Our rehabilitation centre sees wheelchair users bring mud and grit indoors on their tyres, and few can clean them unaided.
We want a wheelchair wheel washing station for outdoor entrances that cleans the treads while the user stays seated.

1. Take manual and powered chairs, user and chair together up to 200 kg.
2. Take drive wheels of about 600 mm and casters from 100 mm, with 450 to 700 mm between tyre middles. One pair of wheels at a time is enough, and the chair may leave by the side it came from.
3. Finish a pair of wheels within 6 minutes.
4. There is no tap at the entrances. One filling of water must last at least one wash. A 230 V socket is available.
5. One latching control must stop everything. After a stop or a power cut the chair must stand firmly and be able to drive off.
6. The part that the chair drives onto may cover 1.2 m across by 0.8 m along the travel. Supplies may stand beside it.
7. Everything together must stay below 30 kg, so that two people can set it out and put it away.
8. It stands on flat paving, in spray, grit and damp.
9. Visitors should be able to watch the wheels being washed.
10. Our own workshop must be able to change worn parts with hand tools, and buy ordinary spares from catalogues.
11. We expect five stations a year. The price should be in the middle range: sound parts, but no tooling that only a large series would repay.

The maker is a small machinery workshop with general metal, wood and plastics equipment, 3D printing, and the usual subcontractors for casting, moulding, sheet work, finishing and electronics.

The designer's answer:

**What the chair asks**

1. **Loads.** I take 200 kg as 2000 N, all on one pair of wheels. Each wheel brings 1000 N, and while it crosses a roller, that roller carries all of it.

2. **Turn the wheel, not the washer.** A brush that travels round a 600 mm wheel needs a tall frame beside the user. Rollers turn the wheel in place, and the whole bank stays below the axle. The chair leaves by the side it came from, so hoses and moving leads take the far side. Large wheels are backed in; casters are driven in forwards.

**A cradle for 600 mm and 100 mm wheels**

3. **Four roller lines.** One pair cannot serve both sizes.
   - The outer lines, 184 mm apart, leave a gap of 164 mm, through which a 100 mm caster falls.
   - The inner lines, 70 mm apart, hold a 600 mm wheel with only 2000 × 35/308 = 227 N. The drive could push a braked chair out.
   - With both, the large wheel rests on the outer lines and, until they sag under load, clears the inner ones by 0.1 mm. Leaving takes 2000 × 92/296 = 622 N, so I design for 350 N at each tyre. Small wheels rest on the inner lines.

4. **Brush height.** The 58 mm brush lies between the inner lines. The large tyre presses 3.4 mm into its bristles. A 100 mm caster stays 3 mm above its 26 mm core.

5. **Rollers.** Each is a 20 mm stainless tube, bored 12 mm. With 1000 N in the middle of the 320 mm between bearings, the moment is 80 N m and the stress 80,000/684 = 117 MPa. An aluminium plug in each end carries its own journal in a sealed stainless 6901 bearing, so the shaft inside carries no chair weight.

**One drive that also locks**

6. **Through shafts.** A motor for each bay would need its own clutch and belts. Instead, each line has one 8 mm shaft through both bays, and three toothed belts join the lines.

7. **Drive torque.** The worm gearmotor gives 4 N m at 75 rpm, or 4/0.010 = 400 N at the tyres. I estimate the need at 360 N on solid tyres, still to be tested. A 600 mm wheel turns at 2.5 rpm, about 12 times in five minutes.

8. **Locking.** One-way bearings would hold in one direction only, and a separate brake adds a part. The worm locks both ways through a spring-engaged tooth clutch. Two tyres at 350 N give 700 × 0.010 = 7 N m, against 10 N m in the clutch and 12 N m at the worm. Current opens the clutch, so that a powered chair can turn the rollers itself.

9. **The line the chair climbs over.** On an 11.46 mm pitch radius, 7 N m pulls 611 N. This belt is therefore 15 mm wide, and its pulleys are cross-pinned. The pull acts 12.5 mm from the roller's end and bends the shaft to about 154 MPa; a 6 mm shaft would see 360 MPa. Preload and torsion have yet to be added, and the sum set against the 205 MPa yield of 304. The other two belts are 9 mm wide. Idlers on eccentric posts tighten all three.

10. **Brush drive.** A hollow-shaft gearmotor between the bays turns both brushes at 250 rpm. Its 1 N m gives 1/0.029 = 34 N at the bristle tips.

**Two litres a minute, put where the tyre is**

11. **Moving jets.** A battery washer supplies 2 l/min at 5 bar. Five fixed 1 l/min jets in each bay would ask 10 l/min. One jet in each bay travels 250 mm instead, after sensors have found the tyre's edges. With the valves open 35% of the time, five minutes use 2 × 5 × 0.35 = 3.5 l, about one tank.

12. **Carriage.** It slides in polymer bushes on two rods. At 40 N and 50% efficiency the 8 mm lead asks about 0.1 N m of a 0.35 N m stepper.

13. **Tilt without a motor.** Cams at the ends of travel swing the jet 30° between brush and tyre. A ball catch of 8 to 14 N at 11.5 mm radius holds each setting.

**Frame and ramps for five a year**

14. **Side plates.** Clear 8 mm acrylic lets people watch, and laser cutting needs no tooling. Aluminium would be tougher, but it hides the wash. Bearings slip into sunk seats behind bolted holders. The plates are annealed, and no liquid threadlocker is used, because it cracks acrylic. The base is 6 mm acetal.

15. **Ramps.** Each is a 2.5 mm aluminium 5052 deck, punched, embossed for grip and folded into side lips, on four routed acacia stringers. A 1:12 slope would need 1.18 m for the 98 mm rise and break the space limit, so the slope is 15°. A strip under the top edge reduces the gap at the roller from 6.6 to 2.4 mm.

16. **Other processes.**
   - Shafts and rods are ground bar.
   - Roller tubes, plugs and idler posts are turned.
   - Motor brackets are printed in ASA for the motors' warmth, and brush hubs in PETG.
   - Carriages, nozzle holders and cams are sintered PA12.
   - The supply boxes are finger-jointed 3 mm polycarbonate, cut by water jet; MDF would swell outdoors.

**Keeping current and water apart**

17. **Supply and stop.** An RCD plug feeds sealed 24 V and charging supplies in the boxes beside the station. The mushroom stop opens two relays in series; the motors halt, the valves shut and the rollers lock. A third relay, fitted in the washer, cuts the pump's lead. Its coil is fed through the charging lead, which has four cores and a four-pole plug.

18. **Leads.** Four sheathed cables pass through glands to a potted junction block with fifteen M8 sockets, so each motor, valve and sensor unplugs. The edge sensors' leads roll out in loops behind the plates.

**Bought**

- Gearmotors, clutch, steppers with screws and nuts
- Bearings, belts, pulleys, brushes, bushes
- Sensors, valves, hoses, fittings, nozzles, washer
- Control enclosure, switches, relays, power supplies, fasteners

**Assembly**

1. Press the plugs into the tubes, then add holders and bearings.
2. Build each bay upside down on its inner plate and close it with the end plate.
3. Push the shafts into the right bay. Add pulleys and slack belts and drive the pulleys' pins; then add brush motor and left bay, and fit screws and collars.
4. Fit valves, tee and junction block to the base, lower the bank in, and tighten the belts.
5. Fit the relay and a four-pole charge socket in the washer. Add the roller motor, stringers, strips and ramps, then the boxes and washer. Test the stop.

**Service.** Once that side's ramp and strip, the screws and the collars are off, an end plate slides outward, and brush, rollers and carriage follow. On the left, the roller motor comes off first. A new belt takes longest, since its two shafts must be drawn out.

**Check against the brief**

- 200 kg: rollers met, at 117 MPa, or 124 MPa with the 350 N traction, against about 205 MPa yield. Ramps, belts and acrylic seats are to be tested.
- Manual and powered chairs: both have a mode; to be tested.
- Wheel sizes: met for seating, with gaps of 164 mm under a 600 mm wheel and 50 mm under a 100 mm caster; caster cleaning to be tested.
- Tracks of 450 to 700 mm: met; the raised jets reach about 375 to 830 mm.
- Six minutes: planned as five; cleaning to be tested.
- Water: one tank on paper, with no reserve; to be tested.
- 230 V: met; 280/230 = 1.2 A, from a 16 A plug.
- Stop and drive-off: clutch and worm hold the 7 N m; belts, set screws and front shaft to be tested. The washer's pump runs from its own battery, whose charger stays on, and the shut valves alone would leave it live; the relay on the stop's contacts therefore cuts its lead too, to be tested. A chair on 100 mm casters may not get out until the rollers are changed as below.
- Space: about 1.04 × 0.70 m, within the limit; bar and winch must still be fitted into the 0.10 m left along the travel.
- Mass: about 25.4 kg estimated with the tank empty, 29 kg with it full; to be weighed. A braked winch of about 3 kg brings the full station to about 32 kg, a miss. The tank is therefore filled from a can and emptied where the station stands, and all added parts together must be kept below what the weighed station leaves of 30 kg. By the estimate that is 4.6 kg, of which the winch leaves 1.6 kg for bar, cover, plates and the rest.
- Outdoor use: to be tested, once gearmotors, clutch, washer, valves, panel switches and the plugs of the mains, supply and service leads are chosen with a stated protection class. The supply boxes are of polycarbonate, since MDF would need a dry place.
- Visible wash, hand-tool service and catalogue spares: met by clear plates, by screws and driven pins, and by standard bearings, belts and fasteners, except that the slimmer brush must still be found in a catalogue, as must gearmotors and a clutch of these ratings.
- Price: not costed; quotes for five stations a year are needed before release. No made part needs a mould, but the sheet-metal shop must say whether the ramps' embossing needs a tool of its own.

**What stays open**

- At 200 kg the ramp asks 2000 × sin 15° = 518 N, so many manual users will need a push. A helper can lose hold on the ramp, and cannot push with the 622 N that leaving the cradle takes, so a hand winch with a load brake must draw the chair up, pull it out by a second line and let it down. Where it is anchored and how its lines run have to be worked out.
- A 100 mm caster sits deep: leaving takes 35/48.7 = 0.72 of its load, and then 39.4/45.2 = 0.87 to climb the outer roller from the dip before it. For casters to drive off after a stop, the inner rollers must stand closer, round a slimmer brush yet to be worked out, and the helper must lay a plate over that dip, held between its two rollers so that the caster cannot push it away.
- With its brakes on, a chair with less than about 1850 N (550 × 310/92) on its wheels can be driven out by the 550 N that the rollers reach at the motor's current limit. The rollers therefore stop and lock as soon as a presence beam is uncovered or the motor's current rises; both are to be tested.
- Driving hard against the rear rollers loads the 9 mm belts and their set screws. Beyond those rollers there is no stop. A bar behind them must catch the wheels, yet pass under footrests and anti-tip wheels; its height and strength have to be worked out.
- Rollers, brushes and belts lie open, and the controls stand behind a user who has backed in, so a helper must run the station. Rollers and brushes turn only while the helper holds a mode button down, which means crouching at the control box for the five minutes. A mode button on a lead must spare the helper that, and is yet to be designed. Letting go locks the rollers even under a powered chair that is still driving, and it may then climb out of the cradle, so its user must stop the wheels first; this is to be tested. A fixed cover must close off the belts; its openings for the shafts, the brush motor and the leads have to be worked out.

The model that follows doesn't have the winch, the closer inner rollers with their slimmer brush, the plate over the dip, the bar, the belt cover or the button on a lead. All of these hold up release, as does weighing the station with them.

design.py (build123d, millimetres) builds the pieces and their assembly, and ends with product, the parts list, where each made piece names the folder of its shop programs. Its other words: bodies: what moves as one, the first standing still; joins: how the copies of a body hold; joints: a tree, each at 0 in the pose drawn; stops: copies that meet at the end of a range; couples: gears, screws, belts and cables; followers: pushed along until they touch; cables: drawn only; order: each copy with the way it comes from, and how far; show: about six seconds of the product at work; beside: lies by the product; carries: the load of its use; yearly: how many are made in a year; spec: the ratings, loads, sizes and flows of such a product; drives: what moves each axis; tools: tool points with their payload. Part 1 of 4:

FILE: design.py
"""A station that washes a wheelchair's wheels while its user stays seated."""

from collections import namedtuple
from functools import cache
from math import acos, atan2, cos, degrees, hypot, radians, sin, tan

from build123d import *
from build123d import SkipClean


# ---------------------------------------------------------------- sizes
# x runs across the station, y along the travel; pairs of numbers in a plate's plane are (y, z).
SIDES = {"left": -1, "right": 1}
TAP_DRILL, PITCH = {3: 2.5, 4: 3.3, 5: 4.2, 6: 5, 12: 10.5}, {3: 0.5, 4: 0.7, 5: 0.8, 6: 1, 8: 1, 12: 1.5}
CLEAR = {3: 3.4, 4: 4.5, 5: 5.5}
G18, G18_PITCH = 9.73, 0.907  # pipe thread G1/8, ISO 228
LEAD_IN = 0.4

# Base and side plates
BASE_X, BASE_Y, BASE_T = (-548, 464), (-118, 182), 6
PAD_T, PAD_D, PAD_STEM, PAD_YS = 2, 24, 6, (-102, 0, 137)  # rubber under the base and the stringers
BASE_TOP = PAD_T + BASE_T
BAY_X, PLATE_T, HOLDER_T = 289, 8, 6
ROLLER_L, ROLLER_D, ROLLER_GAP = 300, 20, 1
BAY_HALF = ROLLER_L / 2 + ROLLER_GAP + HOLDER_T
INNER_FACE, END_FACE = BAY_X - BAY_HALF, BAY_X + BAY_HALF
INNER_BACK, END_BACK = INNER_FACE - PLATE_T, END_FACE + PLATE_T
PLATE_XS = [-END_FACE - PLATE_T / 2, -INNER_FACE + PLATE_T / 2, INNER_FACE - PLATE_T / 2, END_FACE + PLATE_T / 2]
PLATE_REAR, PLATE_FRONT = [(144, BASE_TOP), (144, 67), (108, 113), (88, 113), (74, 103)], [(-103, 114), (-115, 102), (-115, BASE_TOP)]
PLATE_STEP, STAY_STEP = [(-62, 103), (-78, 114)], 36  # the left end plate steps up so much further back, to take the stay
TAB_YS, TAB_L, TAB_H, TAB_PLAY = (-40, 105), 30, 4, 0.5  # on the inner plates only, and short enough to lift out with the shafts in place
PLATE_SCREW_YS, DOWEL_D, DOWEL_Z = (-70, 30), 8, 20  # cross dowels take the screws from below
DRAIN_SIZE, DRAIN_Y, DRAIN_PITCH, DRAINS = (8, 80), 20, 50, 5  # under each brush

# Shaft lines
INNER, BRUSH, LINK_CENTRES, LINK_RISE = (35, 79), (0, 61.5), 58.3, 12
OUTER = (INNER[0] + LINK_CENTRES * cos(radians(LINK_RISE)), INNER[1] + LINK_CENTRES * sin(radians(LINK_RISE)))
ROLLER_LINES = {"front outer": (-OUTER[0], OUTER[1]), "front inner": (-INNER[0], INNER[1]), "rear inner": INNER, "rear outer": OUTER}
LINES, DRIVEN = [*ROLLER_LINES.values(), BRUSH], ROLLER_LINES["front inner"]
BORE, SHAFT_D, BRUSH_BORE, BRUSH_SHAFT_D = 8, 7.96, 6, 5.96
SHAFT_END, LONG_SHAFT, SHORT_SHAFT, BRUSH_SHAFT = 468, 985, 948, 920
SEAT_FLAT, BRUSH_FLAT, SEAT_FLAT_L = 3.5, 2.55, 6  # a flat under every set screw
SPRING_PIN_D, SPRING_PIN_L = 2.5, 16  # ISO 8752, through each hub that holds the chair
COLLAR_D, COLLAR_L, COLLAR_GAP = 14, 8, 0.5

# Bearings: bore, outside, width, and the inner ring's shoulder. Each slips into its plate from the bay, up to a lip, and its holder shuts it in.
Bearing = namedtuple("Bearing", "bore d width ring")
ROLLER_BEARING, BRUSH_BEARING, IDLER = Bearing(12, 24, 6, 15.8), Bearing(6, 19, 6, 10.2), Bearing(10, 22, 10, 13.4)  # 6901, 626, 3900
SEAT_PLAY, SEAT_DEPTH, ROLLER_LIP, BRUSH_LIP = 0.02, 6.2, 20, 16
HOLDER_R, HOLDER_BORE, EAR_R, EAR_AT, EAR_ANGLE = 14, 17, 5.5, 18, 60

# Rollers: a plug in each end of a tube carries its journal
PLUG_D, PLUG_L, PLUG_BODY_D, PLUG_SHOWS, NOSE_D, JOURNAL_FIT = 16.55, 16, 18.5, 6, 15, 0.01
TUBE_L, TUBE_BORE, SEAT_D, SEAT_L = ROLLER_L - 2 * PLUG_SHOWS, 12, 16.5, 17
PLUG_END = END_BACK - BAY_X - TUBE_L / 2
JOURNAL_D, JOURNAL_AT = ROLLER_BEARING.bore + JOURNAL_FIT, PLUG_END - PLATE_T

# Brush
BRUSH_D, CORE_D, CORE_L, CORE_BORE = 58, 26, 284, 8
TUFT_ROWS, TUFT_RINGS, TUFT_PITCH, TUFT_TWIST = 20, 45, 6.3, 5
HUB_D, HUB_FLANGE, HUB_HEX, HUB_HEX_L, HUB_INSERT = 22, 8, 14, 15, (3, 6)  # hexagon and insert

# Belt drive, 3MGT: from the front inner line a wide belt runs to the front outer one, which the chair climbs over, and a cross belt to the rear pair
TEETH, BELT_PITCH, BELT_T, NARROW_BELT, WIDE_BELT, BELT_ROOM = 24, 3, 1.3, 9, 15, 3
CROSS_BELT_X, LINK_BELT_X, PULLEY_HUB_D, PULLEY_HUB_L = 98.5, 111.5, 16, 6
LINK_PULLEY_W, FRONT_PULLEY_W = NARROW_BELT + BELT_ROOM, WIDE_BELT + BELT_ROOM
DRIVE_PULLEY_W = LINK_BELT_X - CROSS_BELT_X + (LINK_PULLEY_W + FRONT_PULLEY_W) / 2
# An idler under each belt tightens it, by turning its post about an off-centre bolt
CROSS_IDLER, CROSS_IDLER_TURN, LINK_IDLER = (-17, 60.5), 180, (68, 65.6)
LINK_IDLER_BACK = 50  # the link posts stand so far short of half their turn, which leaves take-up for a long or run-in belt
POST_HEX, POST_HEX_L, POST_THROW = 12, INNER_BACK - LINK_BELT_X - IDLER.width / 2, 1.5
POST_L = POST_HEX_L + IDLER.width
# The wide belt's idler has a second bearing beside the first. That leaves its post's foot too low for a spanner, so flats at its end turn it
SIDE_IDLER, POST_FLATS, POST_FLATS_L = IDLER._replace(width=6), 8, 4.5  # 6900
FRONT_IDLER_W = IDLER.width + SIDE_IDLER.width
FRONT_HEX_L = INNER_BACK - LINK_BELT_X - FRONT_IDLER_W / 2
FRONT_POST_L = FRONT_HEX_L + FRONT_IDLER_W + POST_FLATS_L

# Gearmotors and their brackets: the rollers' stands outside the left bay on the front inner line, the brushes' between the bays
ROLLER_MOTOR_X, BRUSH_MOTOR_X = -507, 75
BOSS_R, BOSS_ANGLES, BOSS_DEPTH = 25, (4, 124, 244), 14
GEARBOX_D, GEARBOX_BACK, GEARBOX_FRONT, WORM_DROP, WORM_BACK = 56, 31, 13, 21, 20
ROLLER_CAN, BRUSH_CAN = (36, 102), (39, 122)  # diameter, reach behind the axis
PILOT_D, PILOT_L, OUTPUT_D, OUTPUT_L, FLAT = 26, 4, 12, 26, 1
ROLLER_TAIL, BRUSH_TAIL, TAIL_NUT = 8, 10, 13
OUTPUT_HUB_D, OUTPUT_HUB_AT = 16, (10.5, 17.5)  # of the brush motor's hollow shaft
BRACKET_T, BRACKET_W, BRACKET_BORE, BRACKET_THROAT, FOOT_L, FOOT_T, GUSSET_T, GUSSET_H = 10, 66, PILOT_D + 0.3, 18, 31, 10, 4, 16
FOOT_SCREW_AT, FOOT_SCREW_Y, BRACKET_INSERT, INSERT_SUNK, IDLER_BOSS_D = 22, 18, (4, 8), 0.3, 15
STAY_L, STAY_IN = 80, 9.5

# Tooth clutch, measured from the roller gearmotor's bosses. Its springs hold it in, so without current the worm locks every roller both ways.
CLUTCH_D, CLUTCH_START, CLUTCH_FIELD, CLUTCH_TEETH_AT, CLUTCH_HUB_AT, CLUTCH_END = 40, 11, (19, 36), 40, 44, 52.5
CLUTCH_ROTOR_D, CLUTCH_FORK, CLUTCH_SCREW_AT, CLUTCH_PIN_AT = 20, (6, 2), 15, 48

# Nozzle axis
LEAD_SCREW, RODS = (90, 31), [(60, 44), (122, 19)]
LEAD, ROD_D, BUSH_BORE, BUSH_D, BUSH_L = 8, 7.96, 8, 10, 8
BUSH_OVER = 0.1  # a loose bush's bore is so much larger, and closes to E10 in an H7 seat
STEPPER_W, STEPPER_L, STEPPER_HOLES, STEPPER_PILOT, SCREW_L = 42.3, 38, 31, 22, 330  # NEMA 17
ROTOR_D, ROTOR_AT = 22, (-27, -9)
NUT_D, NUT_L, NUT_FLANGE_D, NUT_FLANGE, NUT_SCREW_R = 10.2, 11.5, 22, 3.5, 8
CARRIAGE_W, CARRIAGE_X, TRAVEL, ROD_BOSS_R, NUT_BOSS_R = 32, 171, 250, 8, 12
BUFFER_D, BUFFER_L = 14, BAY_HALF - TRAVEL / 2 - CARRIAGE_W / 2
PIVOT, PIN_D, FORK_GAP, FORK_W, FORK_R, FORK_BLOCK = (110, 46), 4, 14.4, 26, 6, (20, 17, 5)  # block: length, height, drop below the pivot
BARREL_D, BARREL_RISE, BARREL_FRONT, BARREL_REAR, UNION_D = 14, 11, 16, 20, 10
JET_LOW, TILT, TILT_SPARE, FAN_ANGLE, FAN_R = 5, 30, 3, 56, 14
CATCH_R, CATCH_D, CATCH_L, BALL_D, BALL_STROKE, DIMPLE_D, CATCH_INSERT = 11.5, 5, 12, 3, 0.9, 2.4, (5, 8)  # ball catch of the tilt
CAM_W, CAM_H, CAM_FLAT, CAM_RAMP, CAM_TIP, CAM_FLANGE, CAM_SCREWS = 8, 13, 33, 22, 1.5, (4, 16.5), (5, 12.5)
LOWER_CAM, RAISE_CAM = (125, 48.3), (96, 57.85)  # middle and top of each cam
SENSOR_D, SENSOR_L, HOME_SENSOR, HOME_REACH, THIN_NUT = 6, 28, (52, 26), 12, 3
# The edge sensors ride on an arm under the brush, which keeps the jet off them, and look at the tyre from under a hood
EDGE_SENSOR, EDGE_SENSOR_X, EDGE_AIM, ARM_KNEE, ARM_R = (-76, 65), 10, 45, (-28, 19), 5
HEAD_SIZE, HEAD_BACK, HOOD_L, HOOD_T = (14, 14), 4, 12, 2
PRESENCE, PRESENCE_SIZE, PRESENCE_SCREWS, BEAM_D = (-3, 100), (26, 20, 19), [(-8, -5), (8, -5)], 7
REFLECTOR_SIZE, REFLECTOR_DROP = (26, 16, 6), 2  # on the end plate, facing the presence sensor
# Each edge sensor's lead is clipped along the carriage and leaves it behind the plates, in a loop that rolls out on the base
EDGE_LEAD_D, LEAD_CLIP_L, LEAD_CLIP_WALL, LEAD_CLIP_SLIT = 2.5, 4, 1.5, 1.8
ARM_CLIPS, BODY_CLIP, BODY_CLIP_TURN = [(0, 0.5), (1, 0.2), (1, 0.6)], (114, 23.5), 22  # an arm's clip: its limb, and how far along that
OUTRIGGER, OUTRIGGER_R, OUTRIGGER_IN, OUTRIGGER_OUT, LEAD_EXIT = (149, 28.5), 3, 9, 32, (149, 34.3)
LOOP_CLIP_AT, LOOP_CLIP_END, LOOP_BEND_X = (277, 139), 14.5, 327.5

# Water and field wiring
VALVE_X, VALVE_Y, VALVE_SIZE, PORT_Z, VALVE_SCREWS = 68, 156, (36, 22, 22), 12, [(-9, -7), (9, 7)]
FITTING_D, FITTING_L, FITTING_THREAD, HOSE_D, WATER_BORE, PORT_DEPTH = 12, 7, 5, 6, 4, 7
ORIFICE, SEAT_Z, PLUNGER_D, PLUNGER_L, PLUNGER_LIFT = 2.5, 18, 7, 30, 2
TEE_ARM, TEE_SCREW_Y, LUG_T = 21, -13, 4
COIL_START, COIL_AT, COIL_R, COIL_CLOSE, COIL_OPEN, COIL_PITCH = 110, (188, 37), 18, 4, 3, (6.2, 10)
WRAP_D, WRAP_BORE, WRAP_L, WRAP_Y = 12, 8, 290, 160
JUNCTION, JUNCTION_SIZE, JUNCTION_LUGS = (-24, 62), (104, 36, 18), [(-45, 23), (45, -23)]
PORT_ROWS, PORT_PITCH, SOCKET_DEPTH, FIELD_THREAD, FIELD_PLUG = {-7: 7, 7: 8}, 13, 8, (8, 6), (10, 24)  # M8 connectors, IEC 61076-2-104
CLIP_AT, CLIP_W, CLIP_L, CLIP_T, CLIP_ARCH = (-13, -2), 12, 34, 1.5, (8, 22)

# Ramps
RAMP_W, RAMP_L, RAMP_T, RAMP_ANGLE, RAMP_TOE = 384, 380, 2.5, 15, -474
LIP_H, LIP_BEND, LIP_TOE_R, LIP_TOP_R = 45, 4, 36, 20
NOTCH_X, NOTCH_W, NOTCH_DEPTH = 157.5, 18, 11
STRINGER_X, RAMP_SCREW_YS, RAMP_SINK, RAMP_HOLE = 147.5, (120, 233, 346), 8.2, 4.5
TREAD_PITCH, TREAD_FIRST = 58, (-88, 30)
BAR_L, BAR_SHORT, BAR_W, BAR_H, BAR_PITCH = 32, 10, 3.2, 0.9, 8.8
BAR_MARGIN, BAR_OFF_BEND = 6.5, 10
STRINGER_T, STRINGER_TIP, STRINGER_BACK, STRINGER_TAIL, STRINGER_SCREW_YS = 18, -430, -117, (-60, 32), (-98, -74)
STRIP_T, STRIP_START, STRIP_END, STRIP_HALF, STRIP_WAIST, STRIP_RUN_IN = 3, 336, RAMP_L + 3, 156, 372, 7  # nip strip under the deck's top edge
STRINGER_HEEL = BASE_Y[0] - 0.5
STRINGER_XS = [s * BAY_X + k * STRINGER_X / 3 for s in SIDES.values() for k in (-3, -1, 1, 3)]

BOX_AT, BOX_W, BOX_D, BOX_H, BOX_SLOPE, BOX_WALL, BOX_R = (-31, 470), 207, 206, 104, 16, 3, 5
LID_H, POST, LID_SCREW_IN, LID_RECESS = 15, 15, 7.5, (55, 0, 60, 180, 0.6)
GASKET_T, GASKET_SEAT, GASKET_W, RIM_GAP, RIM_LIP, RIM_COLLAR = 3, 2, 4, 0.2, 1.2, 6.5
ENTRY_X, ENTRY_W, ENTRY_Z, BUNDLE_Z, BUNDLE_PITCH, BUNDLE_DS = -5, 68, (40, 54.5), 47, 18, (11, 11, 11, 9)
BUNDLE_XS = [ENTRY_X + (k - 1.5) * BUNDLE_PITCH for k in range(4)]
BUNDLE_WAY = [(0, 0, 0), (-3, -128, 10), (15, -211, 6), (24, -249, -6), (28, -287, -33)]  # from the entry to the junction block
SHEATH_D, CORES_D, BUNDLE_WRAPPED, SEAM_PITCH, SEAM_W, SEAM_LEAN, TIES_AT = 6.5, 4.5, 0.92, 24, 1.2, 25, (0.025, 0.43, 0.8)
ENTRY_GLAND, ENTRY_GLAND_L, GLAND_PLATE_T, GLAND_PLATE_LAP, GLAND_PLATE_TOP = 12, 22, 6, 6, 57  # behind the entry
WEEP_D, WEEP_AT, GRIP = 2.5, (-60, -90), 0.2
BOX_FOOT, BOX_FOOT_PITCH = (20, 3), 170
SIDE_LEADS, GROMMET_D = [(-1, 62, 36), (-1, 44, 36), (-1, 18, 26), (1, -36, 36)], 10  # side, y, z
PANEL_HOLE, STOP_AT, SELECTOR_AT, BUTTONS_AT = 22.3, (-67, 1), (-2, 73), [(-2, -45), (-2, -75)]  # IEC 60947-5-1, 22 mm
STOP_TRAVEL, BUTTON_TRAVEL, SELECTOR_TURN = 5, 2, 60
BOARD_SIZE, BOARD_Z = (170, 130, 1.6), 12
SOCKETS = {"motors": (-54, -40), "steppers": (-14, -38), "sensors": (16, -38), "valves": (42, -38), "supply": (-72, 44), "charge in": (-72, 28), "charge out": (66, -34),
           "stop": (-50, 57), "selector": (-32, 57), "mode 1": (56, -54), "mode 2": (67, -54), "usb": (-56, 11.5)}
BOARD_HOLES = [(x, y) for x in (-80, 0, 80) for y in (-60, 60)]

# Supply boxes: length, depth, height, and the fingers along each
PANEL_T, FINGER_PLAY = 3, 0.3
LOWER_BOX, LOWER_FINGERS, LOWER_AT = (277, 185, 95), (19, 13, 7), (-980, 520)
UPPER_BOX, UPPER_FINGERS, UPPER_AT, UPPER_TURN = (245, 135, 55), (11, 7, 3), (-960, 540), -6
MAINS_BOX, MAINS_BOX_AT, MAINS_SCREWS = (80, 42, 45), (35, 8), (66, 29)  # box
BIG_SUPPLY, SMALL_SUPPLY, BIG_SUPPLY_AT, SUPPLY_LUG = (219, 63, 35.5), (148, 40, 30), (0, 20), (12, 2)
LEAD_D, LOOP_D, CORD_D, GLAND_D = 4, 5, 7, 16  # mains cord and gland
LOWER_LEADS, UPPER_LEAD, RISER = [(-58, 20), (-62, -3), (40, -17)], (30, -4), (116, -2)

# Washer
WASHER_AT, WASHER_TURN = (604, 155), 2.3
HOUSING_ROWS = [(6, 218, 214, 22), (85, 232, 232, 30)]  # height, width, depth, corner radius
BAND_ROWS = [(85, 229, 229, 29), (97, 229, 229, 29)]
TANK_ROWS = [(97, 234, 234, 30), (100, 234, 234, 30), (101, 232, 232, 29), (102, 234, 234, 30), (105, 234, 234, 30), (108, 229, 229, 28), (163, 218, 220, 24), (184, 172, 174, 8)]
WASHER_FRONT, SWITCH_PANEL, CHARGE_SOCKET = -108, [(-34, 46), (38, 46), (43, 72), (-36, 72)], (4, -108, 32)
BAND_SPIGOT = [(77, 200, 200, 20), (85, 200, 200, 20)]
TANK_RIBS, FILLER_AT, FILLER_D, HANDLE_PIVOT_D, HANDLE_PIVOT_Z = (-78, -60, -42), (0, 62), 44, 16, 66
DETENT_D, DETENT_X, DETENT_Z = 5, 121, 80
HANDLE_W, HANDLE_TOP, HANDLE_T, HANDLE_DEPTH, HANDLE_CORNER, HANDLE_FOOT, HANDLE_Y = 277, 241, 20, 36, 38, 48, -10
HANDLE_KNEE, HANDLE_LEAN, HANDLE_RECESS = 108, 7, (66, 10, 1)
FRONT_SLOTS, TANK_GATE = [((4, 75.5), 14), ((-19, 14), 21)], ((0, -12), 5)  # place and length; place and diameter
CHEEK, CHEEK_X = [(19, 36), (30, 40), (26, 85), (19, 85)], 119  # before and behind each of the handle's legs

BOTTOM, TOP = (Align.CENTER, Align.CENTER, Align.MIN), (Align.CENTER, Align.CENTER, Align.MAX)
UP, DOWN = (0, 0, 1), (0, 0, -1)


# ---------------------------------------------------------------- helpers
def polar(r, angle, about=(0, 0)):
    return about[0] + r * cos(radians(angle)), about[1] + r * sin(radians(angle))


Drilled = namedtuple("Drilled", "at along d depth tap tap_depth sink ream blind", defaults=(0, 0, 0, 0, False))


def tapped(at, along, size, depth, blind=False):
    return Drilled(at, along, TAP_DRILL[size], depth + 4 * blind, size, depth, blind=blind)


def drill(holes):
    """Cuts a list of drilled, reamed, countersunk and tapped holes from the part in hand."""
    tools = []
    for h in holes:
        mouth = Plane(h.at, z_dir=h.along)
        tools.append(Solid.make_cylinder((h.ream or h.d) / 2, h.depth, mouth))
        if h.tap:
            tools.append(Solid.make_cylinder(h.tap / 2, h.tap_depth, mouth))
        if h.sink:
            tools.append(Solid.make_cone(h.sink / 2, h.d / 2, (h.sink - h.d) / 2, mouth))
    add(tools, mode=Mode.SUBTRACT)


def round_bar(d, start, end, at=(0, 0), mode=Mode.ADD):
    with Locations((*at, start)):
        Cylinder(d / 2, end - start, align=BOTTOM, mode=mode)


def cross_bar(d, at, along, length, mode=Mode.ADD):
    add(Solid.make_cylinder(d / 2, length, Plane(at, z_dir=along)), mode=mode)


def flatted(d, start, end, mode=Mode.ADD):
    """A shaft, or its bore, with a driving flat on +y."""
    with BuildSketch(Plane.XY.offset(start)) as outline:
        Circle(d / 2)
        with Locations((0, d / 2)):
            Rectangle(d, 2 * FLAT, mode=Mode.SUBTRACT)
    extrude(outline.sketch, end - start, mode=mode)


def hexagon(flats, start, end, mode=Mode.ADD):
    with BuildSketch(Plane.XY.offset(start)) as outline:
        RegularPolygon(flats / 2, 6, major_radius=False)
    extrude(outline.sketch, end - start, mode=mode)


def turned(points):
    """A body of revolution about z from its half section, (radius, z)."""
    with BuildPart() as part:
        with BuildSketch(Plane.XZ):
            Polygon(*points, align=None)
        revolve(axis=Axis.Z)
    return part.part


def sector(radius, start, end):
    with BuildSketch() as sketch:
        with BuildLine():
            arc = CenterArc((0, 0), radius, start, end - start)
            Polyline(arc @ 1, (0, 0), arc @ 0)
        make_face()
    return sketch.sketch


def band(circles):
    """The outline that a taut band takes round circles (x, y, radius), listed anticlockwise; one that presses from outside has a negative radius."""
    runs = []
    for a, b in zip(circles, circles[1:] + circles[:1]):
        normal = degrees(atan2(b[1] - a[1], b[0] - a[0]) - acos((a[2] - b[2]) / hypot(b[0] - a[0], b[1] - a[1])))
        runs.append((normal, polar(a[2], normal, a), polar(b[2], normal, b), b))
    with BuildSketch() as sketch:
        with BuildLine():
            for (normal, start, end, wheel), following in zip(runs, runs[1:] + runs[:1]):
                wrap = (following[0] - normal) % 360 - 360 * (wheel[2] < 0)
                Line(start, end)
                ThreePointArc(end, polar(wheel[2], normal + wrap / 2, wheel), following[1])
        make_face()
    return sketch.sketch


def stacked(rows):
    """A body through rounded rectangles: height, width, depth, corner radius."""
    with BuildPart() as part:
        for z, width, depth, radius in rows:
            with BuildSketch(Plane.XY.offset(z)):
                RectangleRounded(width, depth, radius)
        loft(ruled=True)
    return part.part


# ---------------------------------------------------------------- frame
# Each plate: its side, whether it is an inner one, its face toward the bay, and the way from there into the bay
Plate = namedtuple("Plate", "side inner face way")
PLATES = [Plate(s, inner, s * (INNER_FACE if inner else END_FACE), s if inner else -s) for s in SIDES.values() for inner in (True, False)]
LEFT_INNER, LEFT_END, RIGHT_INNER, RIGHT_END = PLATES
MOTORS = [(ROLLER_MOTOR_X, DRIVEN), (BRUSH_MOTOR_X, BRUSH)]
STAY = polar(BOSS_R, BOSS_ANGLES[1], DRIVEN)
EARS = [polar(k * EAR_AT, EAR_ANGLE, line) for line in LINES for k in (-1, 1)]
STEPPER_SCREWS = [(LEAD_SCREW[0] + i * STEPPER_HOLES / 2, LEAD_SCREW[1] + j * STEPPER_HOLES / 2) for i in (-1, 1) for j in (-1, 1)]
LINK_POSTS = [((k * LINK_IDLER[0], LINK_IDLER[1]), 90 - k * (90 - LINK_RISE + LINK_IDLER_BACK)) for k in (-1, 1)]
LINK_BOLTS = [polar(-POST_THROW, turn, at) for at, turn in LINK_POSTS]
PLATE_SCREWS = [(x, y) for x in PLATE_XS for y in PLATE_SCREW_YS]
STRINGER_SCREWS = [(x, y) for x in STRINGER_XS for y in STRINGER_SCREW_YS]
VALVE_FIXINGS = [(s * (VALVE_X + x), VALVE_Y + s * y) for s in SIDES.values() for x, y in VALVE_SCREWS]
FOOT_SCREWS = [(x + FOOT_SCREW_AT, line[0] + k * FOOT_SCREW_Y) for x, line in MOTORS for k in (-1, 1)]
LOOP_CLIPS = [(s * LOOP_CLIP_AT[0], LOOP_CLIP_AT[1]) for s in SIDES.values()]
LUG_SCREWS = [(0, VALVE_Y + TEE_SCREW_Y), *[(JUNCTION[0] + x, JUNCTION[1] + y) for x, y in JUNCTION_LUGS], CLIP_AT, *LOOP_CLIPS]
PADS = [(x, y) for x in PLATE_XS for y in PAD_YS] + [(x, line[0]) for x, line in MOTORS]
BASE_HOLES = [
    *[Drilled((*at, 0), UP, CLEAR[4], BASE_T, sink=9.2) for at in PLATE_SCREWS + VALVE_FIXINGS + FOOT_SCREWS],
    *[Drilled((*at, 0), UP, CLEAR[4], BASE_T, sink=RAMP_SINK) for at in STRINGER_SCREWS],
    *[tapped((*at, 0), UP, 4, BASE_T) for at in LUG_SCREWS],
]


def base_outline():
    with BuildSketch() as outline:
        with Locations((sum(BASE_X) / 2, sum(BASE_Y) / 2)):
            RectangleRounded(BASE_X[1] - BASE_X[0], BASE_Y[1] - BASE_Y[0], 2)
        with Locations([(x, y) for x in PLATE_XS[1:3] for y in TAB_YS]):
            Rectangle(PLATE_T + TAB_PLAY, TAB_L + TAB_PLAY, mode=Mode.SUBTRACT)
        with Locations([(s * BAY_X, DRAIN_Y) for s in SIDES.values()]), GridLocations(DRAIN_PITCH, 0, DRAINS, 1):
            SlotOverall(DRAIN_SIZE[1], DRAIN_SIZE[0], rotation=90, mode=Mode.SUBTRACT)
        with Locations(PADS):
            Circle(PAD_STEM / 2, mode=Mode.SUBTRACT)
    return outline.sketch


def make_base():
    with BuildPart() as base:
        extrude(base_outline(), BASE_T)
        drill(BASE_HOLES)
    return base.part


def make_base_foot():
    """Its stem is squeezed into a hole in the base."""
    return turned([(0, -PAD_T), (PAD_D / 2 - 1, -PAD_T), (PAD_D / 2, 0), (PAD_STEM / 2 + 0.3, 0), (PAD_STEM / 2 + 0.3, BASE_T - 2), (PAD_STEM / 2 - 0.5, BASE_T - 1), (0, BASE_T - 1)])


def handed(plate, *places):
    """Places (y, z) as they lie on a plate whose bay side is up."""
    return [(plate.way * y, z) for y, z in places]


def plate_seats(plate):
    """Place and diameter of each bearing seat, and the hole in its lip."""
    return [(at, bearing.d + SEAT_PLAY, lip) for at, (bearing, lip) in zip(handed(plate, *LINES), [(ROLLER_BEARING, ROLLER_LIP)] * 4 + [(BRUSH_BEARING, BRUSH_LIP)])]


def plate_outline(plate):
    step = [(y + STAY_STEP * (plate == LEFT_END), z) for y, z in PLATE_STEP]
    with BuildSketch() as outline:
        Polygon(*handed(plate, *PLATE_REAR, *step, *PLATE_FRONT), align=None)
        fillet(outline.vertices().filter_by(lambda v: v.Y > BASE_TOP), 10)
        for at, _, lip in plate_seats(plate):
            with Locations(at):
                Circle(lip / 2, mode=Mode.SUBTRACT)
        if plate.inner:
            with Locations(handed(plate, *[(y, BASE_TOP) for y in TAB_YS])):
                Polygon((-TAB_L / 2, 0), (-TAB_L / 2, 1 - TAB_H), (1 - TAB_L / 2, -TAB_H), (TAB_L / 2 - 1, -TAB_H), (TAB_L / 2, 1 - TAB_H), (TAB_L / 2, 0), align=None)
            with Locations(handed(plate, LEAD_SCREW)):
                Circle(STEPPER_PILOT / 2 + 0.15, mode=Mode.SUBTRACT)
            with Locations(handed(plate, (PRESENCE[0], PRESENCE[1] + BEAM_D / 2))):
                SlotOverall(2 * BEAM_D, BEAM_D, rotation=90, mode=Mode.SUBTRACT)
    return outline.sketch


def plate_holes(plate):
    cam = LOWER_CAM if plate.inner else RAISE_CAM
    through = {CLEAR[3]: EARS + [(PRESENCE[0] + y, PRESENCE[1] + z) for y, z in PRESENCE_SCREWS] + STEPPER_SCREWS * plate.inner,
               CLEAR[4]: RODS + LINK_BOLTS * (plate == RIGHT_INNER), CLEAR[5]: [STAY] * (plate == LEFT_END),
               SENSOR_D + 0.3: [HOME_SENSOR] * plate.inner, DOWEL_D + 0.1: [(y, DOWEL_Z) for y in PLATE_SCREW_YS]}
    holes = [Drilled((*at, PLATE_T), DOWN, d, PLATE_T) for d, places in through.items() for at in handed(plate, *places)]
    holes += [tapped((*at, PLATE_T), DOWN, 3, PLATE_T) for at in handed(plate, *[(cam[0], cam[1] + z) for z in CAM_SCREWS])]
    holes += [Drilled((*at, PLATE_T / 2), (0, 1, 0), CLEAR[4], 21, blind=True) for at in handed(plate, *[(y, BASE_TOP) for y in PLATE_SCREW_YS])]
    if not plate.inner:
        holes += [Drilled((*at, PLATE_T), DOWN, BUSH_D - 0.2, PLATE_T, ream=BUSH_D) for at in handed(plate, LEAD_SCREW)]
    return holes


def side_plate(plate):
    with BuildPart() as part:
        extrude(plate_outline(plate), PLATE_T)
        drill([Drilled((*at, PLATE_T), DOWN, d, SEAT_DEPTH, sink=d + 2 * LEAD_IN) for at, d, _ in plate_seats(plate)])
        drill(plate_holes(plate))
    return part.part


def make_left_inner_plate():
    return side_plate(LEFT_INNER)


def make_left_end_plate():
    return side_plate(LEFT_END)


def make_right_inner_plate():
    return side_plate(RIGHT_INNER)


def make_right_end_plate():
    return side_plate(RIGHT_END)


HOLDER_HOLES = [Drilled((k * EAR_AT, 0, HOLDER_T), DOWN, CLEAR[3], HOLDER_T) for k in (-1, 1)]


def holder_outline():
    with BuildSketch() as outline:
        add(band([(EAR_AT, 0, EAR_R), (0, 0, HOLDER_R), (-EAR_AT, 0, EAR_R), (0, 0, HOLDER_R)]))
        Circle(HOLDER_BORE / 2, mode=Mode.SUBTRACT)
    return outline.sketch


def make_bearing_holder():
    """It laps over a bearing's outer ring. A roller's two go onto its plugs before the bearings do, and come away with it."""
    with BuildPart() as holder:
        extrude(holder_outline(), HOLDER_T)
        drill(HOLDER_HOLES)
    return holder.part


# ---------------------------------------------------------------- rollers and brushes
def both_sides(*distances):
    return [s * x for s in SIDES.values() for x in distances]


def hub_middle(width):
    """How far a pulley's set screw or pin lies from its outer face."""
    return width + PULLEY_HUB_L / 2


# A shaft starts at its right end: diameter, length, the height of its flats, and how far along it each flat and pin hole lies
Shaft = namedtuple("Shaft", "d length flat flats pins")


def roller_shaft(length, flats, pins=()):
    """Flats and pin holes by their x; every shaft has the four flats for its rollers."""
    flats = [*both_sides(*(BAY_X + k * (ROLLER_L - PLUG_SHOWS) / 2 for k in (-1, 1))), *flats]
    return Shaft(SHAFT_D, length, SEAT_FLAT, [SHAFT_END - x for x in flats], [SHAFT_END - x for x in pins])


COLLAR_XS = both_sides(END_BACK + COLLAR_GAP + COLLAR_L / 2)
LINK_PULLEY_X, CROSS_PULLEY_X, FRONT_PULLEY_X = LINK_BELT_X - LINK_PULLEY_W / 2, CROSS_BELT_X + LINK_PULLEY_W / 2, LINK_BELT_X + FRONT_PULLEY_W / 2
FRONT_SHAFT_CUTS = roller_shaft(LONG_SHAFT, COLLAR_XS, [FRONT_PULLEY_X - hub_middle(FRONT_PULLEY_W)])
DRIVE_SHAFT_CUTS = roller_shaft(SHORT_SHAFT, COLLAR_XS[1:], [FRONT_PULLEY_X - hub_middle(DRIVE_PULLEY_W), ROLLER_MOTOR_X + CLUTCH_PIN_AT])
SHORT_SHAFT_CUTS = roller_shaft(SHORT_SHAFT, [*COLLAR_XS, LINK_PULLEY_X + hub_middle(LINK_PULLEY_W), CROSS_PULLEY_X - hub_middle(LINK_PULLEY_W)])
LONG_SHAFT_CUTS = roller_shaft(LONG_SHAFT, [*COLLAR_XS, LINK_PULLEY_X + hub_middle(LINK_PULLEY_W)])
OUTPUT_SCREW_AT = sum(OUTPUT_HUB_AT) / 2
BRUSH_SCREW_XS = [BRUSH_MOTOR_X + OUTPUT_SCREW_AT, *both_sides(*(BAY_X + k * (ROLLER_L - HUB_FLANGE) / 2 for k in (-1, 1)))]
BRUSH_SHAFT_CUTS = Shaft(BRUSH_SHAFT_D, BRUSH_SHAFT, BRUSH_FLAT, [BRUSH_SHAFT / 2 - x for x in BRUSH_SCREW_XS], [])


def pin_holes(d, places):
    return [Drilled((0, d / 2, z), (0, -1, 0), SPRING_PIN_D, d) for z in places]


def shaft(cuts):
    with BuildPart() as rod:
        round_bar(cuts.d, 0, cuts.length)
        chamfer(rod.edges().filter_by(GeomType.CIRCLE), LEAD_IN)
        with Locations([(0, cuts.flat, z) for z in cuts.flats]):
            Box(cuts.d, 1, SEAT_FLAT_L, align=(Align.CENTER, Align.MIN, Align.CENTER), mode=Mode.SUBTRACT)
        if cuts.pins:
            drill(pin_holes(BORE, cuts.pins))
    return rod.part


def make_front_shaft():
    return shaft(FRONT_SHAFT_CUTS)


def make_drive_shaft():
    return shaft(DRIVE_SHAFT_CUTS)


def make_short_shaft():
    return shaft(SHORT_SHAFT_CUTS)


def make_long_shaft():
    return shaft(LONG_SHAFT_CUTS)


def make_brush_shaft():
    return shaft(BRUSH_SHAFT_CUTS)


def make_roller_tube():
    with BuildPart() as tube:
        round_bar(ROLLER_D, 0, TUBE_L)
        round_bar(TUBE_BORE, 0, TUBE_L, mode=Mode.SUBTRACT)
        for start in (0, TUBE_L - SEAT_L):
            round_bar(SEAT_D, start, start + SEAT_L, mode=Mode.SUBTRACT)
        chamfer(tube.edges().filter_by(lambda e: e.geom_type == GeomType.CIRCLE and e.radius < ROLLER_D / 2 - 1 and e.center().Z in (0, TUBE_L)), LEAD_IN)
    return tube.part


PLUG_HOLES = [tapped((0, PLUG_BODY_D / 2, -PLUG_SHOWS / 2), (0, -1, 0), 4, PLUG_BODY_D / 2 - 3)]


def make_roller_plug():
    """Knurled; a roller's two are pressed in together on a flatted mandrel, which brings their set screws into line."""
    with BuildPart() as end:
        round_bar(PLUG_D, 0, PLUG_L)
        chamfer(end.faces().sort_by(Axis.Z)[-1].edges(), 2 * LEAD_IN)
        round_bar(PLUG_BODY_D, -PLUG_SHOWS, 0)
        round_bar(NOSE_D, -JOURNAL_AT, -PLUG_SHOWS)
        round_bar(JOURNAL_D, -PLUG_END, -JOURNAL_AT)
        chamfer(end.faces().sort_by(Axis.Z)[0].edges(), LEAD_IN)
        Hole(BORE / 2)
        chamfer(end.edges().filter_by(lambda e: e.geom_type == GeomType.CIRCLE and abs(e.radius - BORE / 2) < 0.01), LEAD_IN)
        drill(PLUG_HOLES)
    return end.part


def insert_holes(at, along, size, length, depth):
    """A heat-set insert's seat, and the way on for its screw."""
    return [Drilled(at, along, size + 0.3, depth), Drilled(at, along, size + 1, length + 0.5, blind=True)]


HUB_HOLES = [Drilled((0, 0, 0), UP, BRUSH_BORE - 0.2, HUB_FLANGE + HUB_HEX_L, ream=BRUSH_BORE),
             *insert_holes((0, HUB_D / 2, HUB_FLANGE / 2), (0, -1, 0), *HUB_INSERT, HUB_D / 2)]


def make_brush_hub():
    with BuildPart() as hub:
        round_bar(HUB_D, 0, HUB_FLANGE)
        chamfer(hub.faces().sort_by(Axis.Z)[0].edges(), 1)
        hexagon(HUB_HEX - 0.3, HUB_FLANGE, HUB_FLANGE + HUB_HEX_L)
        chamfer(hub.faces().sort_by(Axis.Z)[-1].edges(), 1)
        drill(HUB_HOLES)
    return hub.part


def make_brush():
    """Roller brush of a floor scrubber: tufts in chevron rows on a core with a hexagon socket at each end."""
    with BuildPart() as tuft:
        for radius, size in ((CORE_D / 2 - 1, 1.4), (BRUSH_D / 2 - 0.2, 3.1)):
            with BuildSketch(Plane.YZ.offset(radius)):
                RegularPolygon(size, 5)
        loft(ruled=True)
    with BuildPart() as sockets:
        Cylinder(CORE_BORE / 2, CORE_L)
        for start in (-CORE_L / 2, CORE_L / 2 - HUB_HEX_L - 1):
            hexagon(HUB_HEX, start, start + HUB_HEX_L + 1)
    with BuildPart() as ring:
        Cylinder(CORE_D / 2, TUFT_PITCH)
        with PolarLocations(0, TUFT_ROWS):
            add(tuft.part)
    with SkipClean(), BuildPart() as brush:
        with Locations([Pos(0, 0, k * TUFT_PITCH) * Rot(0, 0, abs(k) * TUFT_TWIST) for k in range(-(TUFT_RINGS // 2), TUFT_RINGS // 2 + 1)]):
            add(ring.part, clean=False)
        add(sockets.part, clean=False, mode=Mode.SUBTRACT)
    return brush.part


def make_collar():
    with BuildPart() as collar:
        round_bar(COLLAR_D, 0, COLLAR_L)
        Hole(BORE / 2)
        chamfer(collar.edges().filter_by(GeomType.CIRCLE), LEAD_IN)
        cross_bar(4, (0, 0, COLLAR_L / 2), (0, 1, 0), COLLAR_D, Mode.SUBTRACT)
    return collar.part


# ---------------------------------------------------------------- drives
PULLEY_R = round(TEETH * BELT_PITCH / radians(360) - 0.38, 2)


def pulley(width, hole, flanged=True):
    """Its hub is tapped from one side for a set screw, or drilled through for a spring pin."""
    with BuildPart() as wheel:
        with BuildSketch():
            Circle(PULLEY_R)
            with PolarLocations(PULLEY_R - 0.3, TEETH):
                Circle(0.9, mode=Mode.SUBTRACT)
        extrude(amount=width)
        for z in (0, width - 1) * flanged:
            round_bar(2 * PULLEY_R + 4, z, z + 1)
        round_bar(PULLEY_HUB_D, width, width + PULLEY_HUB_L)
        Hole(BORE / 2)
        drill(hole)
    return wheel.part


def make_link_pulley():
    return pulley(LINK_PULLEY_W, [Drilled((0, 0, hub_middle(LINK_PULLEY_W)), (0, 1, 0), 4, PULLEY_HUB_D)])


def make_front_pulley():
    return pulley(FRONT_PULLEY_W, pin_holes(PULLEY_HUB_D, [hub_middle(FRONT_PULLEY_W)]))


def make_drive_pulley():
    """Two belts run on it side by side; their other pulleys' flanges guide them."""
    return pulley(DRIVE_PULLEY_W, pin_holes(PULLEY_HUB_D, [hub_middle(DRIVE_PULLEY_W)]), False)


def belt(width, first, idler, second):
    """Round two pulleys, with the idler on the back of its lower run."""
    def face(out):
        return band([(*first, PULLEY_R + out), (*idler, out - BELT_T - IDLER.d / 2), (*second, PULLEY_R + out)])

    with BuildPart() as loop:
        extrude(face(BELT_T), width / 2, both=True)
        extrude(face(0), width, both=True, mode=Mode.SUBTRACT)
    return loop.part


def make_cross_belt():
    return belt(NARROW_BELT, DRIVEN, CROSS_IDLER, INNER)


def make_front_belt():
    return belt(WIDE_BELT, INNER, LINK_IDLER, OUTER)


def make_link_belt():
    return belt(NARROW_BELT, INNER, LINK_IDLER, OUTER)


POST_D, POST_HOLES = IDLER.bore + JOURNAL_FIT, [Drilled((POST_THROW, 0, 0), UP, CLEAR[4], POST_L)]
FRONT_POST_HOLES = [Drilled((POST_THROW, 0, 0), UP, CLEAR[4], FRONT_POST_L)]


def make_idler_post():
    with BuildPart() as post:
        hexagon(POST_HEX, 0, POST_HEX_L)
        round_bar(POST_D, POST_HEX_L, POST_L)
        chamfer(post.faces().sort_by(Axis.Z)[-1].edges(), LEAD_IN)
        drill(POST_HOLES)
    return post.part


def make_front_idler_post():
    with BuildPart() as post:
        hexagon(POST_HEX, 0, FRONT_HEX_L)
        round_bar(POST_D, FRONT_HEX_L, FRONT_POST_L)
        chamfer(post.faces().sort_by(Axis.Z)[-1].edges(), LEAD_IN)
        with BuildSketch(Plane.XY.offset(FRONT_POST_L)):
            Rectangle(POST_HEX, POST_HEX)
            Rectangle(POST_HEX, POST_FLATS, mode=Mode.SUBTRACT)
        extrude(amount=-POST_FLATS_L, mode=Mode.SUBTRACT)
        drill(FRONT_POST_HOLES)
    return post.part


def gearmotor(can_d, reach):
    """A worm gearmotor's case: its three bosses end at z = 0, and the can points along x."""
    worm = lambda x: (x, -WORM_DROP, -WORM_BACK)
    with BuildPart() as case:
        with BuildPart() as can:
            cross_bar(can_d, worm(GEARBOX_D / 2 + 12), (1, 0, 0), reach - GEARBOX_D / 2 - 12)
            fillet(can.faces().sort_by(Axis.X)[-1].edges(), 7)
        cross_bar(14, worm(reach), (1, 0, 0), 3)
        cross_bar(can_d + 1, worm(GEARBOX_D / 2 + 6), (1, 0, 0), 6)
        cross_bar(19, worm(-GEARBOX_D / 2), (1, 0, 0), GEARBOX_D + 6)
        round_bar(GEARBOX_D, -GEARBOX_BACK + 3, -GEARBOX_FRONT)
        round_bar(GEARBOX_D - 8, -GEARBOX_BACK, -GEARBOX_BACK + 3)
        round_bar(PILOT_D, -GEARBOX_FRONT, PILOT_L)
        chamfer(case.faces().filter_by(Axis.Z).sort_by(Axis.Z)[-1].edges(), LEAD_IN)
        for angle in BOSS_ANGLES:
            round_bar(10, -GEARBOX_BACK + 8, 0, polar(BOSS_R, angle))
            round_bar(5, -BOSS_DEPTH, 0, polar(BOSS_R, angle), Mode.SUBTRACT)
            round_bar(7, -GEARBOX_BACK - 1, -GEARBOX_BACK + 11, polar(GEARBOX_D / 2, angle + 52))
        Hole(OUTPUT_D / 2 + 0.05)
    return case.part


def make_roller_gearmotor():
    return gearmotor(*ROLLER_CAN)


def make_brush_gearmotor():
    return gearmotor(*BRUSH_CAN)


def output_shaft(tail, end):
    """A gearmotor's output shaft as far as end, with the two thin nuts on its tail."""
    round_bar(OUTPUT_D, -GEARBOX_BACK - 2, end)
    round_bar(tail, -GEARBOX_BACK - 19, -GEARBOX_BACK - 2)
    for z in (-GEARBOX_BACK - 8, -GEARBOX_BACK - 15):
        hexagon(TAIL_NUT, z, z + 6)


def make_roller_motor_shaft():
    with BuildPart() as output:
        output_shaft(ROLLER_TAIL, OUTPUT_L)
        chamfer(output.faces().sort_by(Axis.Z)[-1].edges(), LEAD_IN)
        with Locations((0, OUTPUT_D / 2, PILOT_L + 1)):
            Box(OUTPUT_D, 2 * FLAT, OUTPUT_L, align=BOTTOM, mode=Mode.SUBTRACT)
    return output.part


def make_brush_motor_shaft():
    """A plain hollow shaft with a set-screw hub, as the unit is sold: the brush shaft runs through it to both bays."""
    with BuildPart() as output:
        output_shaft(BRUSH_TAIL, OUTPUT_HUB_AT[0])
        round_bar(OUTPUT_HUB_D, *OUTPUT_HUB_AT)
        Hole(BRUSH_BORE / 2)
        cross_bar(4, (0, 0, OUTPUT_SCREW_AT), (0, 1, 0), OUTPUT_HUB_D, Mode.SUBTRACT)
    return output.part


def make_clutch_field():
    """The coil, which draws the teeth apart; its arm hangs on the stay."""
    stay = polar(BOSS_R, BOSS_ANGLES[1])
    with BuildPart() as field:
        round_bar(CLUTCH_D, *CLUTCH_FIELD)
        chamfer(field.faces().sort_by(Axis.Z)[-1].edges(), 1)
        with BuildSketch(Plane.XY.offset(CLUTCH_FIELD[0])):
            add(band([(0, 0, CLUTCH_ROTOR_D / 2 + 2), (*stay, CLUTCH_FORK[0])]))
            with Locations(stay):
                Circle(CLEAR[5] / 2, mode=Mode.SUBTRACT)
        extrude(amount=CLUTCH_FORK[1])
        Hole(CLUTCH_ROTOR_D / 2 + 0.02)
    return field.part


def make_clutch_rotor():
    """On the gearmotor's flat; the drive shaft's end runs in it as a pilot."""
    with BuildPart() as rotor:
        round_bar(CLUTCH_ROTOR_D, CLUTCH_START, CLUTCH_TEETH_AT)
        round_bar(CLUTCH_D - 2, CLUTCH_FIELD[1] + 0.1, CLUTCH_TEETH_AT)
        Hole(BORE / 2 + 0.02)
        flatted(OUTPUT_D + 0.02, CLUTCH_START, OUTPUT_L + 0.5, Mode.SUBTRACT)
        cross_bar(4, (0, 0, CLUTCH_SCREW_AT), (0, 1, 0), CLUTCH_ROTOR_D, Mode.SUBTRACT)
    return rotor.part

def make_clutch_armature():
    with BuildPart() as armature:
        round_bar(CLUTCH_D, CLUTCH_TEETH_AT, CLUTCH_HUB_AT)
        chamfer(armature.faces().sort_by(Axis.Z)[-1].edges(), 1)
        round_bar(PULLEY_HUB_D, CLUTCH_HUB_AT, CLUTCH_END)
        Hole(BORE / 2)
        drill(pin_holes(PULLEY_HUB_D, [CLUTCH_PIN_AT]))
    return armature.part


IDLER_BOSS = CROSS_BELT_X - IDLER.width / 2 - POST_HEX_L - BRUSH_MOTOR_X
IDLER_BOLT = polar(POST_THROW, CROSS_IDLER_TURN, (CROSS_IDLER[0] - BRUSH[0], CROSS_IDLER[1] - BRUSH[1]))
IDLER_HOLES = insert_holes((*IDLER_BOLT, IDLER_BOSS), DOWN, *BRACKET_INSERT, IDLER_BOSS)


def foot_inserts(line):
    return [(k * FOOT_SCREW_Y, BASE_TOP + FOOT_T - line[1], FOOT_SCREW_AT) for k in (-1, 1)]


def bracket(line):
    """It holds a gearmotor's pilot on that line."""
    drop, bore, throat = line[1] - BASE_TOP, BRACKET_BORE / 2, BRACKET_THROAT / 2
    with BuildPart() as stand:
        with BuildSketch():
            Circle(BRACKET_W / 2)
            Rectangle(BRACKET_W, drop, align=(Align.CENTER, Align.MAX))
            with Locations([polar(BOSS_R, angle) for angle in BOSS_ANGLES]):
                Circle(CLEAR[5] / 2, mode=Mode.SUBTRACT)
        extrude(amount=BRACKET_T)
        with BuildSketch(Plane.XZ):
            Polygon((0, 0), (bore + LEAD_IN, 0), (bore, LEAD_IN), (bore, PILOT_L), (throat, PILOT_L + bore - throat), (throat, BRACKET_T), (0, BRACKET_T), align=None)
        revolve(axis=Axis.Z, mode=Mode.SUBTRACT)
        with Locations((0, -drop, 0)):
            Box(BRACKET_W, FOOT_T, FOOT_L, align=(Align.CENTER, Align.MIN, Align.MIN))
        with BuildSketch(Plane.YZ.offset(-BRACKET_W / 2), Plane.YZ.offset(BRACKET_W / 2 - GUSSET_T)):
            Polygon((FOOT_T - drop, BRACKET_T), (FOOT_T - drop + GUSSET_H, BRACKET_T), (FOOT_T - drop, FOOT_L), align=None)
        extrude(amount=GUSSET_T)
        drill([hole for at in foot_inserts(line) for hole in insert_holes(at, (0, -1, 0), *BRACKET_INSERT, FOOT_T)])
    return stand.part


def make_roller_motor_bracket():
    return bracket(DRIVEN)


def make_brush_motor_bracket():
    """It also carries the cross belt's idler."""
    with BuildPart() as stand:
        add(bracket(BRUSH))
        round_bar(IDLER_BOSS_D, BRACKET_T, IDLER_BOSS, IDLER_BOLT)
        drill(IDLER_HOLES)
    return stand.part


# ---------------------------------------------------------------- nozzle axis
ROD_L = 2 * BAY_HALF
ROD_HOLES = [tapped((0, 0, 0), UP, 4, 10, blind=True), tapped((0, 0, ROD_L), DOWN, 4, 10, blind=True)]


def make_guide_rod():
    with BuildPart() as rod:
        round_bar(ROD_D, 0, ROD_L)
        chamfer(rod.edges().filter_by(GeomType.CIRCLE), LEAD_IN)
        drill(ROD_HOLES)
    return rod.part


NUT_SCREWS = [polar(k * NUT_SCREW_R, -35, LEAD_SCREW) for k in (-1, 1)]
CATCH, HEAD = polar(CATCH_R, 270, PIVOT), polar(-HEAD_BACK - HEAD_SIZE[0] / 2, EDGE_AIM, EDGE_SENSOR)
CARRIAGE_HOLES = [
    *[Drilled((*at, CARRIAGE_W / 2), DOWN, BUSH_D - 0.2, CARRIAGE_W, ream=BUSH_D) for at in RODS],
    Drilled((*PIVOT, FORK_W / 2), DOWN, PIN_D - 0.2, FORK_W, ream=PIN_D),
]
PRINTED_HOLES = [
    *insert_holes((*CATCH, CARRIAGE_W / 2), DOWN, *CATCH_INSERT, (CARRIAGE_W - FORK_GAP) / 2),
    *[Drilled((*polar(-HEAD_SIZE[0] / 2, EDGE_AIM, HEAD), k * EDGE_SENSOR_X), (*polar(1, EDGE_AIM), 0), SENSOR_D + 0.3, HEAD_SIZE[0]) for k in (-1, 1)],
]


ARM = [HEAD, ARM_KNEE, HOME_SENSOR]
ARM_LEAD, BODY_LEAD = (half + EDGE_LEAD_D / 2 + 0.15 for half in (ARM_R, CARRIAGE_W / 2))


def on_arm(limb, part):
    """A place along one of the arm's two limbs, and the limb's angle."""
    (y0, z0), (y1, z1) = ARM[limb:limb + 2]
    return (y0 + part * (y1 - y0), z0 + part * (z1 - z0)), degrees(atan2(z1 - z0, y1 - y0))


def lead_clip(plane, leads):
    """A slit eye on the part in hand. Its leads snap in and lie along the plane's z, side by side along its x from the origin on."""
    with BuildSketch(plane) as eye:
        with Locations(((leads - 1) * EDGE_LEAD_D / 2, 0)):
            RectangleRounded(leads * EDGE_LEAD_D + 2 * LEAD_CLIP_WALL, EDGE_LEAD_D + 2 * LEAD_CLIP_WALL, 1)
            RectangleRounded(leads * EDGE_LEAD_D + 0.1, EDGE_LEAD_D + 0.1, EDGE_LEAD_D / 2, mode=Mode.SUBTRACT)
        Rectangle(2 * leads * EDGE_LEAD_D, LEAD_CLIP_SLIT, align=(Align.MIN, Align.CENTER), mode=Mode.SUBTRACT)
    extrude(eye.sketch, LEAD_CLIP_L / 2, both=True)


def make_carriage():
    """Its clips and outriggers are alike on both faces, so that it serves either bay."""
    swing = (FAN_ANGLE + TILT) / 2 + TILT_SPARE
    with BuildPart() as carriage:
        with BuildSketch():
            for rod in RODS:
                add(band([(*rod, ROD_BOSS_R), (*LEAD_SCREW, ROD_BOSS_R)]))
            with Locations(LEAD_SCREW):
                Circle(NUT_BOSS_R)
            add(band([(*RODS[0], ARM_R), (*HOME_SENSOR, ARM_R)]))
        extrude(amount=CARRIAGE_W / 2, both=True)
        # the arm, and its head with the hood
        with BuildSketch():
            for end in (HOME_SENSOR, HEAD):
                add(band([(*ARM_KNEE, ARM_R), (*end, ARM_R)]))
        extrude(amount=ARM_R, both=True)
        with BuildSketch():
            with Locations(Pos(*HEAD) * Rot(0, 0, EDGE_AIM)):
                Rectangle(*HEAD_SIZE)
                with Locations((-HEAD_SIZE[0] / 2, HEAD_SIZE[1] / 2)):
                    Rectangle(HEAD_SIZE[0] + HEAD_BACK + HOOD_L, HOOD_T, align=Align.MIN)
        extrude(amount=CARRIAGE_W / 2, both=True)
        # the fork; the nozzle holder's fan drops in at half tilt, and the ends of the drained pocket stop it
        with BuildSketch():
            with Locations((PIVOT[0], PIVOT[1] - FORK_BLOCK[2])):
                Rectangle(*FORK_BLOCK[:2], align=(Align.CENTER, Align.MAX))
            add(band([(*PIVOT, FORK_R), (*CATCH, FORK_R)]))
        extrude(amount=FORK_W / 2, both=True)
        round_bar(2 * FORK_R - 1, FORK_W / 2, CARRIAGE_W / 2, CATCH)
        with BuildSketch():
            with Locations(PIVOT):
                add(sector(FAN_R + 0.6, 270 - swing, 270 + swing))
                Rectangle(2 * FAN_R * sin(radians(FAN_ANGLE / 2)) + 0.8, 2 * FAN_R * cos(radians(swing)))
                Rectangle(FORK_BLOCK[0], 2 * FORK_BLOCK[2])
        extrude(amount=FORK_GAP / 2, both=True, mode=Mode.SUBTRACT)
        cross_bar(4, (*CATCH, 0), (0, -1, 0), CATCH[1], Mode.SUBTRACT)
        # the leads' clips, and an outrigger on each side of the hose that hands them to the loop
        for k in (-1, 1):
            for (at, angle), out, leads in [*[(on_arm(*place), ARM_LEAD, 1) for place in ARM_CLIPS], ((BODY_CLIP, BODY_CLIP_TURN), BODY_LEAD, 2)]:
                lead_clip(Plane((*at, k * out), x_dir=(0, 0, k), z_dir=(*polar(1, angle), 0)), leads)
            with BuildSketch(Plane.XY.offset(k * OUTRIGGER_IN)):
                add(band([(*RODS[1], ROD_BOSS_R - 2), (*OUTRIGGER, OUTRIGGER_R)]))
            extrude(amount=k * (CARRIAGE_W / 2 - OUTRIGGER_IN))
            round_bar(2 * OUTRIGGER_R - 1, *sorted((k * CARRIAGE_W / 2, k * OUTRIGGER_OUT)), OUTRIGGER)
            with Locations((*OUTRIGGER, k * (OUTRIGGER_OUT - LEAD_CLIP_L / 2))):
                Box(OUTRIGGER_R, LEAD_EXIT[1] - OUTRIGGER[1] - EDGE_LEAD_D / 2 - 1, LEAD_CLIP_L, align=(Align.CENTER, Align.MIN, Align.CENTER))
            lead_clip(Plane((LEAD_EXIT[0] - EDGE_LEAD_D / 2, LEAD_EXIT[1], k * (OUTRIGGER_OUT - LEAD_CLIP_L / 2)), x_dir=(1, 0, 0), z_dir=UP), 2)
        with Locations(LEAD_SCREW):
            Hole(NUT_D / 2 + 0.15)
        with Locations(NUT_SCREWS):
            Hole(1.15)
        drill(CARRIAGE_HOLES + PRINTED_HOLES)
    return carriage.part


BARREL_HOLES = [
    Drilled((0, 0, BARREL_D / 2), DOWN, PIN_D + 0.1, BARREL_D),
    Drilled((BARREL_REAR, BARREL_RISE, 0), (-1, 0, 0), UNION_D - 0.2, BARREL_FRONT + BARREL_REAR, ream=UNION_D),
    *[Drilled((*polar(CATCH_R, 270 + JET_LOW + tilt), BARREL_D / 2), DOWN, 1, 1.5, sink=DIMPLE_D, blind=True) for tilt in (0, TILT)],
]


def make_nozzle_holder():
    """A barrel for the water union above its pivot, and below it a fan with a dimple for each setting; the cams lift the barrel's nose or tail."""
    middle = 270 + JET_LOW + TILT / 2
    with BuildPart() as holder:
        with BuildSketch():
            Circle(FORK_R)
            Rectangle(2 * FORK_R, BARREL_RISE - 1, align=(Align.CENTER, Align.MIN))
            add(sector(FAN_R, middle - FAN_ANGLE / 2, middle + FAN_ANGLE / 2))
        extrude(amount=BARREL_D / 2, both=True)
        cross_bar(BARREL_D - 0.1, (-BARREL_FRONT, BARREL_RISE, 0), (1, 0, 0), BARREL_FRONT + BARREL_REAR)
        drill(BARREL_HOLES)
    return holder.part


# The ball's centre, from the catch's face: fully out, and as it lies in a dimple
BALL_OUT, BALL_AT = BALL_D / 2 - BALL_STROKE, BALL_D / 2 / sin(radians(45)) - DIMPLE_D / 2 - (FORK_GAP - BARREL_D) / 2


def make_catch_body():
    """A ball plunger, its face at z = 0; its spring lies behind the ball."""
    with BuildPart() as body:
        round_bar(CATCH_D, 0, CATCH_L)
        hexagon(CATCH_D / 2, CATCH_L - 2, CATCH_L, Mode.SUBTRACT)
        round_bar(BALL_D + 0.04, BALL_OUT, BALL_OUT + BALL_STROKE + BALL_D / 2, mode=Mode.SUBTRACT)
        with Locations((0, 0, BALL_OUT)):
            Sphere(BALL_D / 2 + 0.01, mode=Mode.SUBTRACT)
    return body.part


def make_catch_ball():
    with BuildPart() as ball:
        Sphere(BALL_D / 2)
    return ball.part
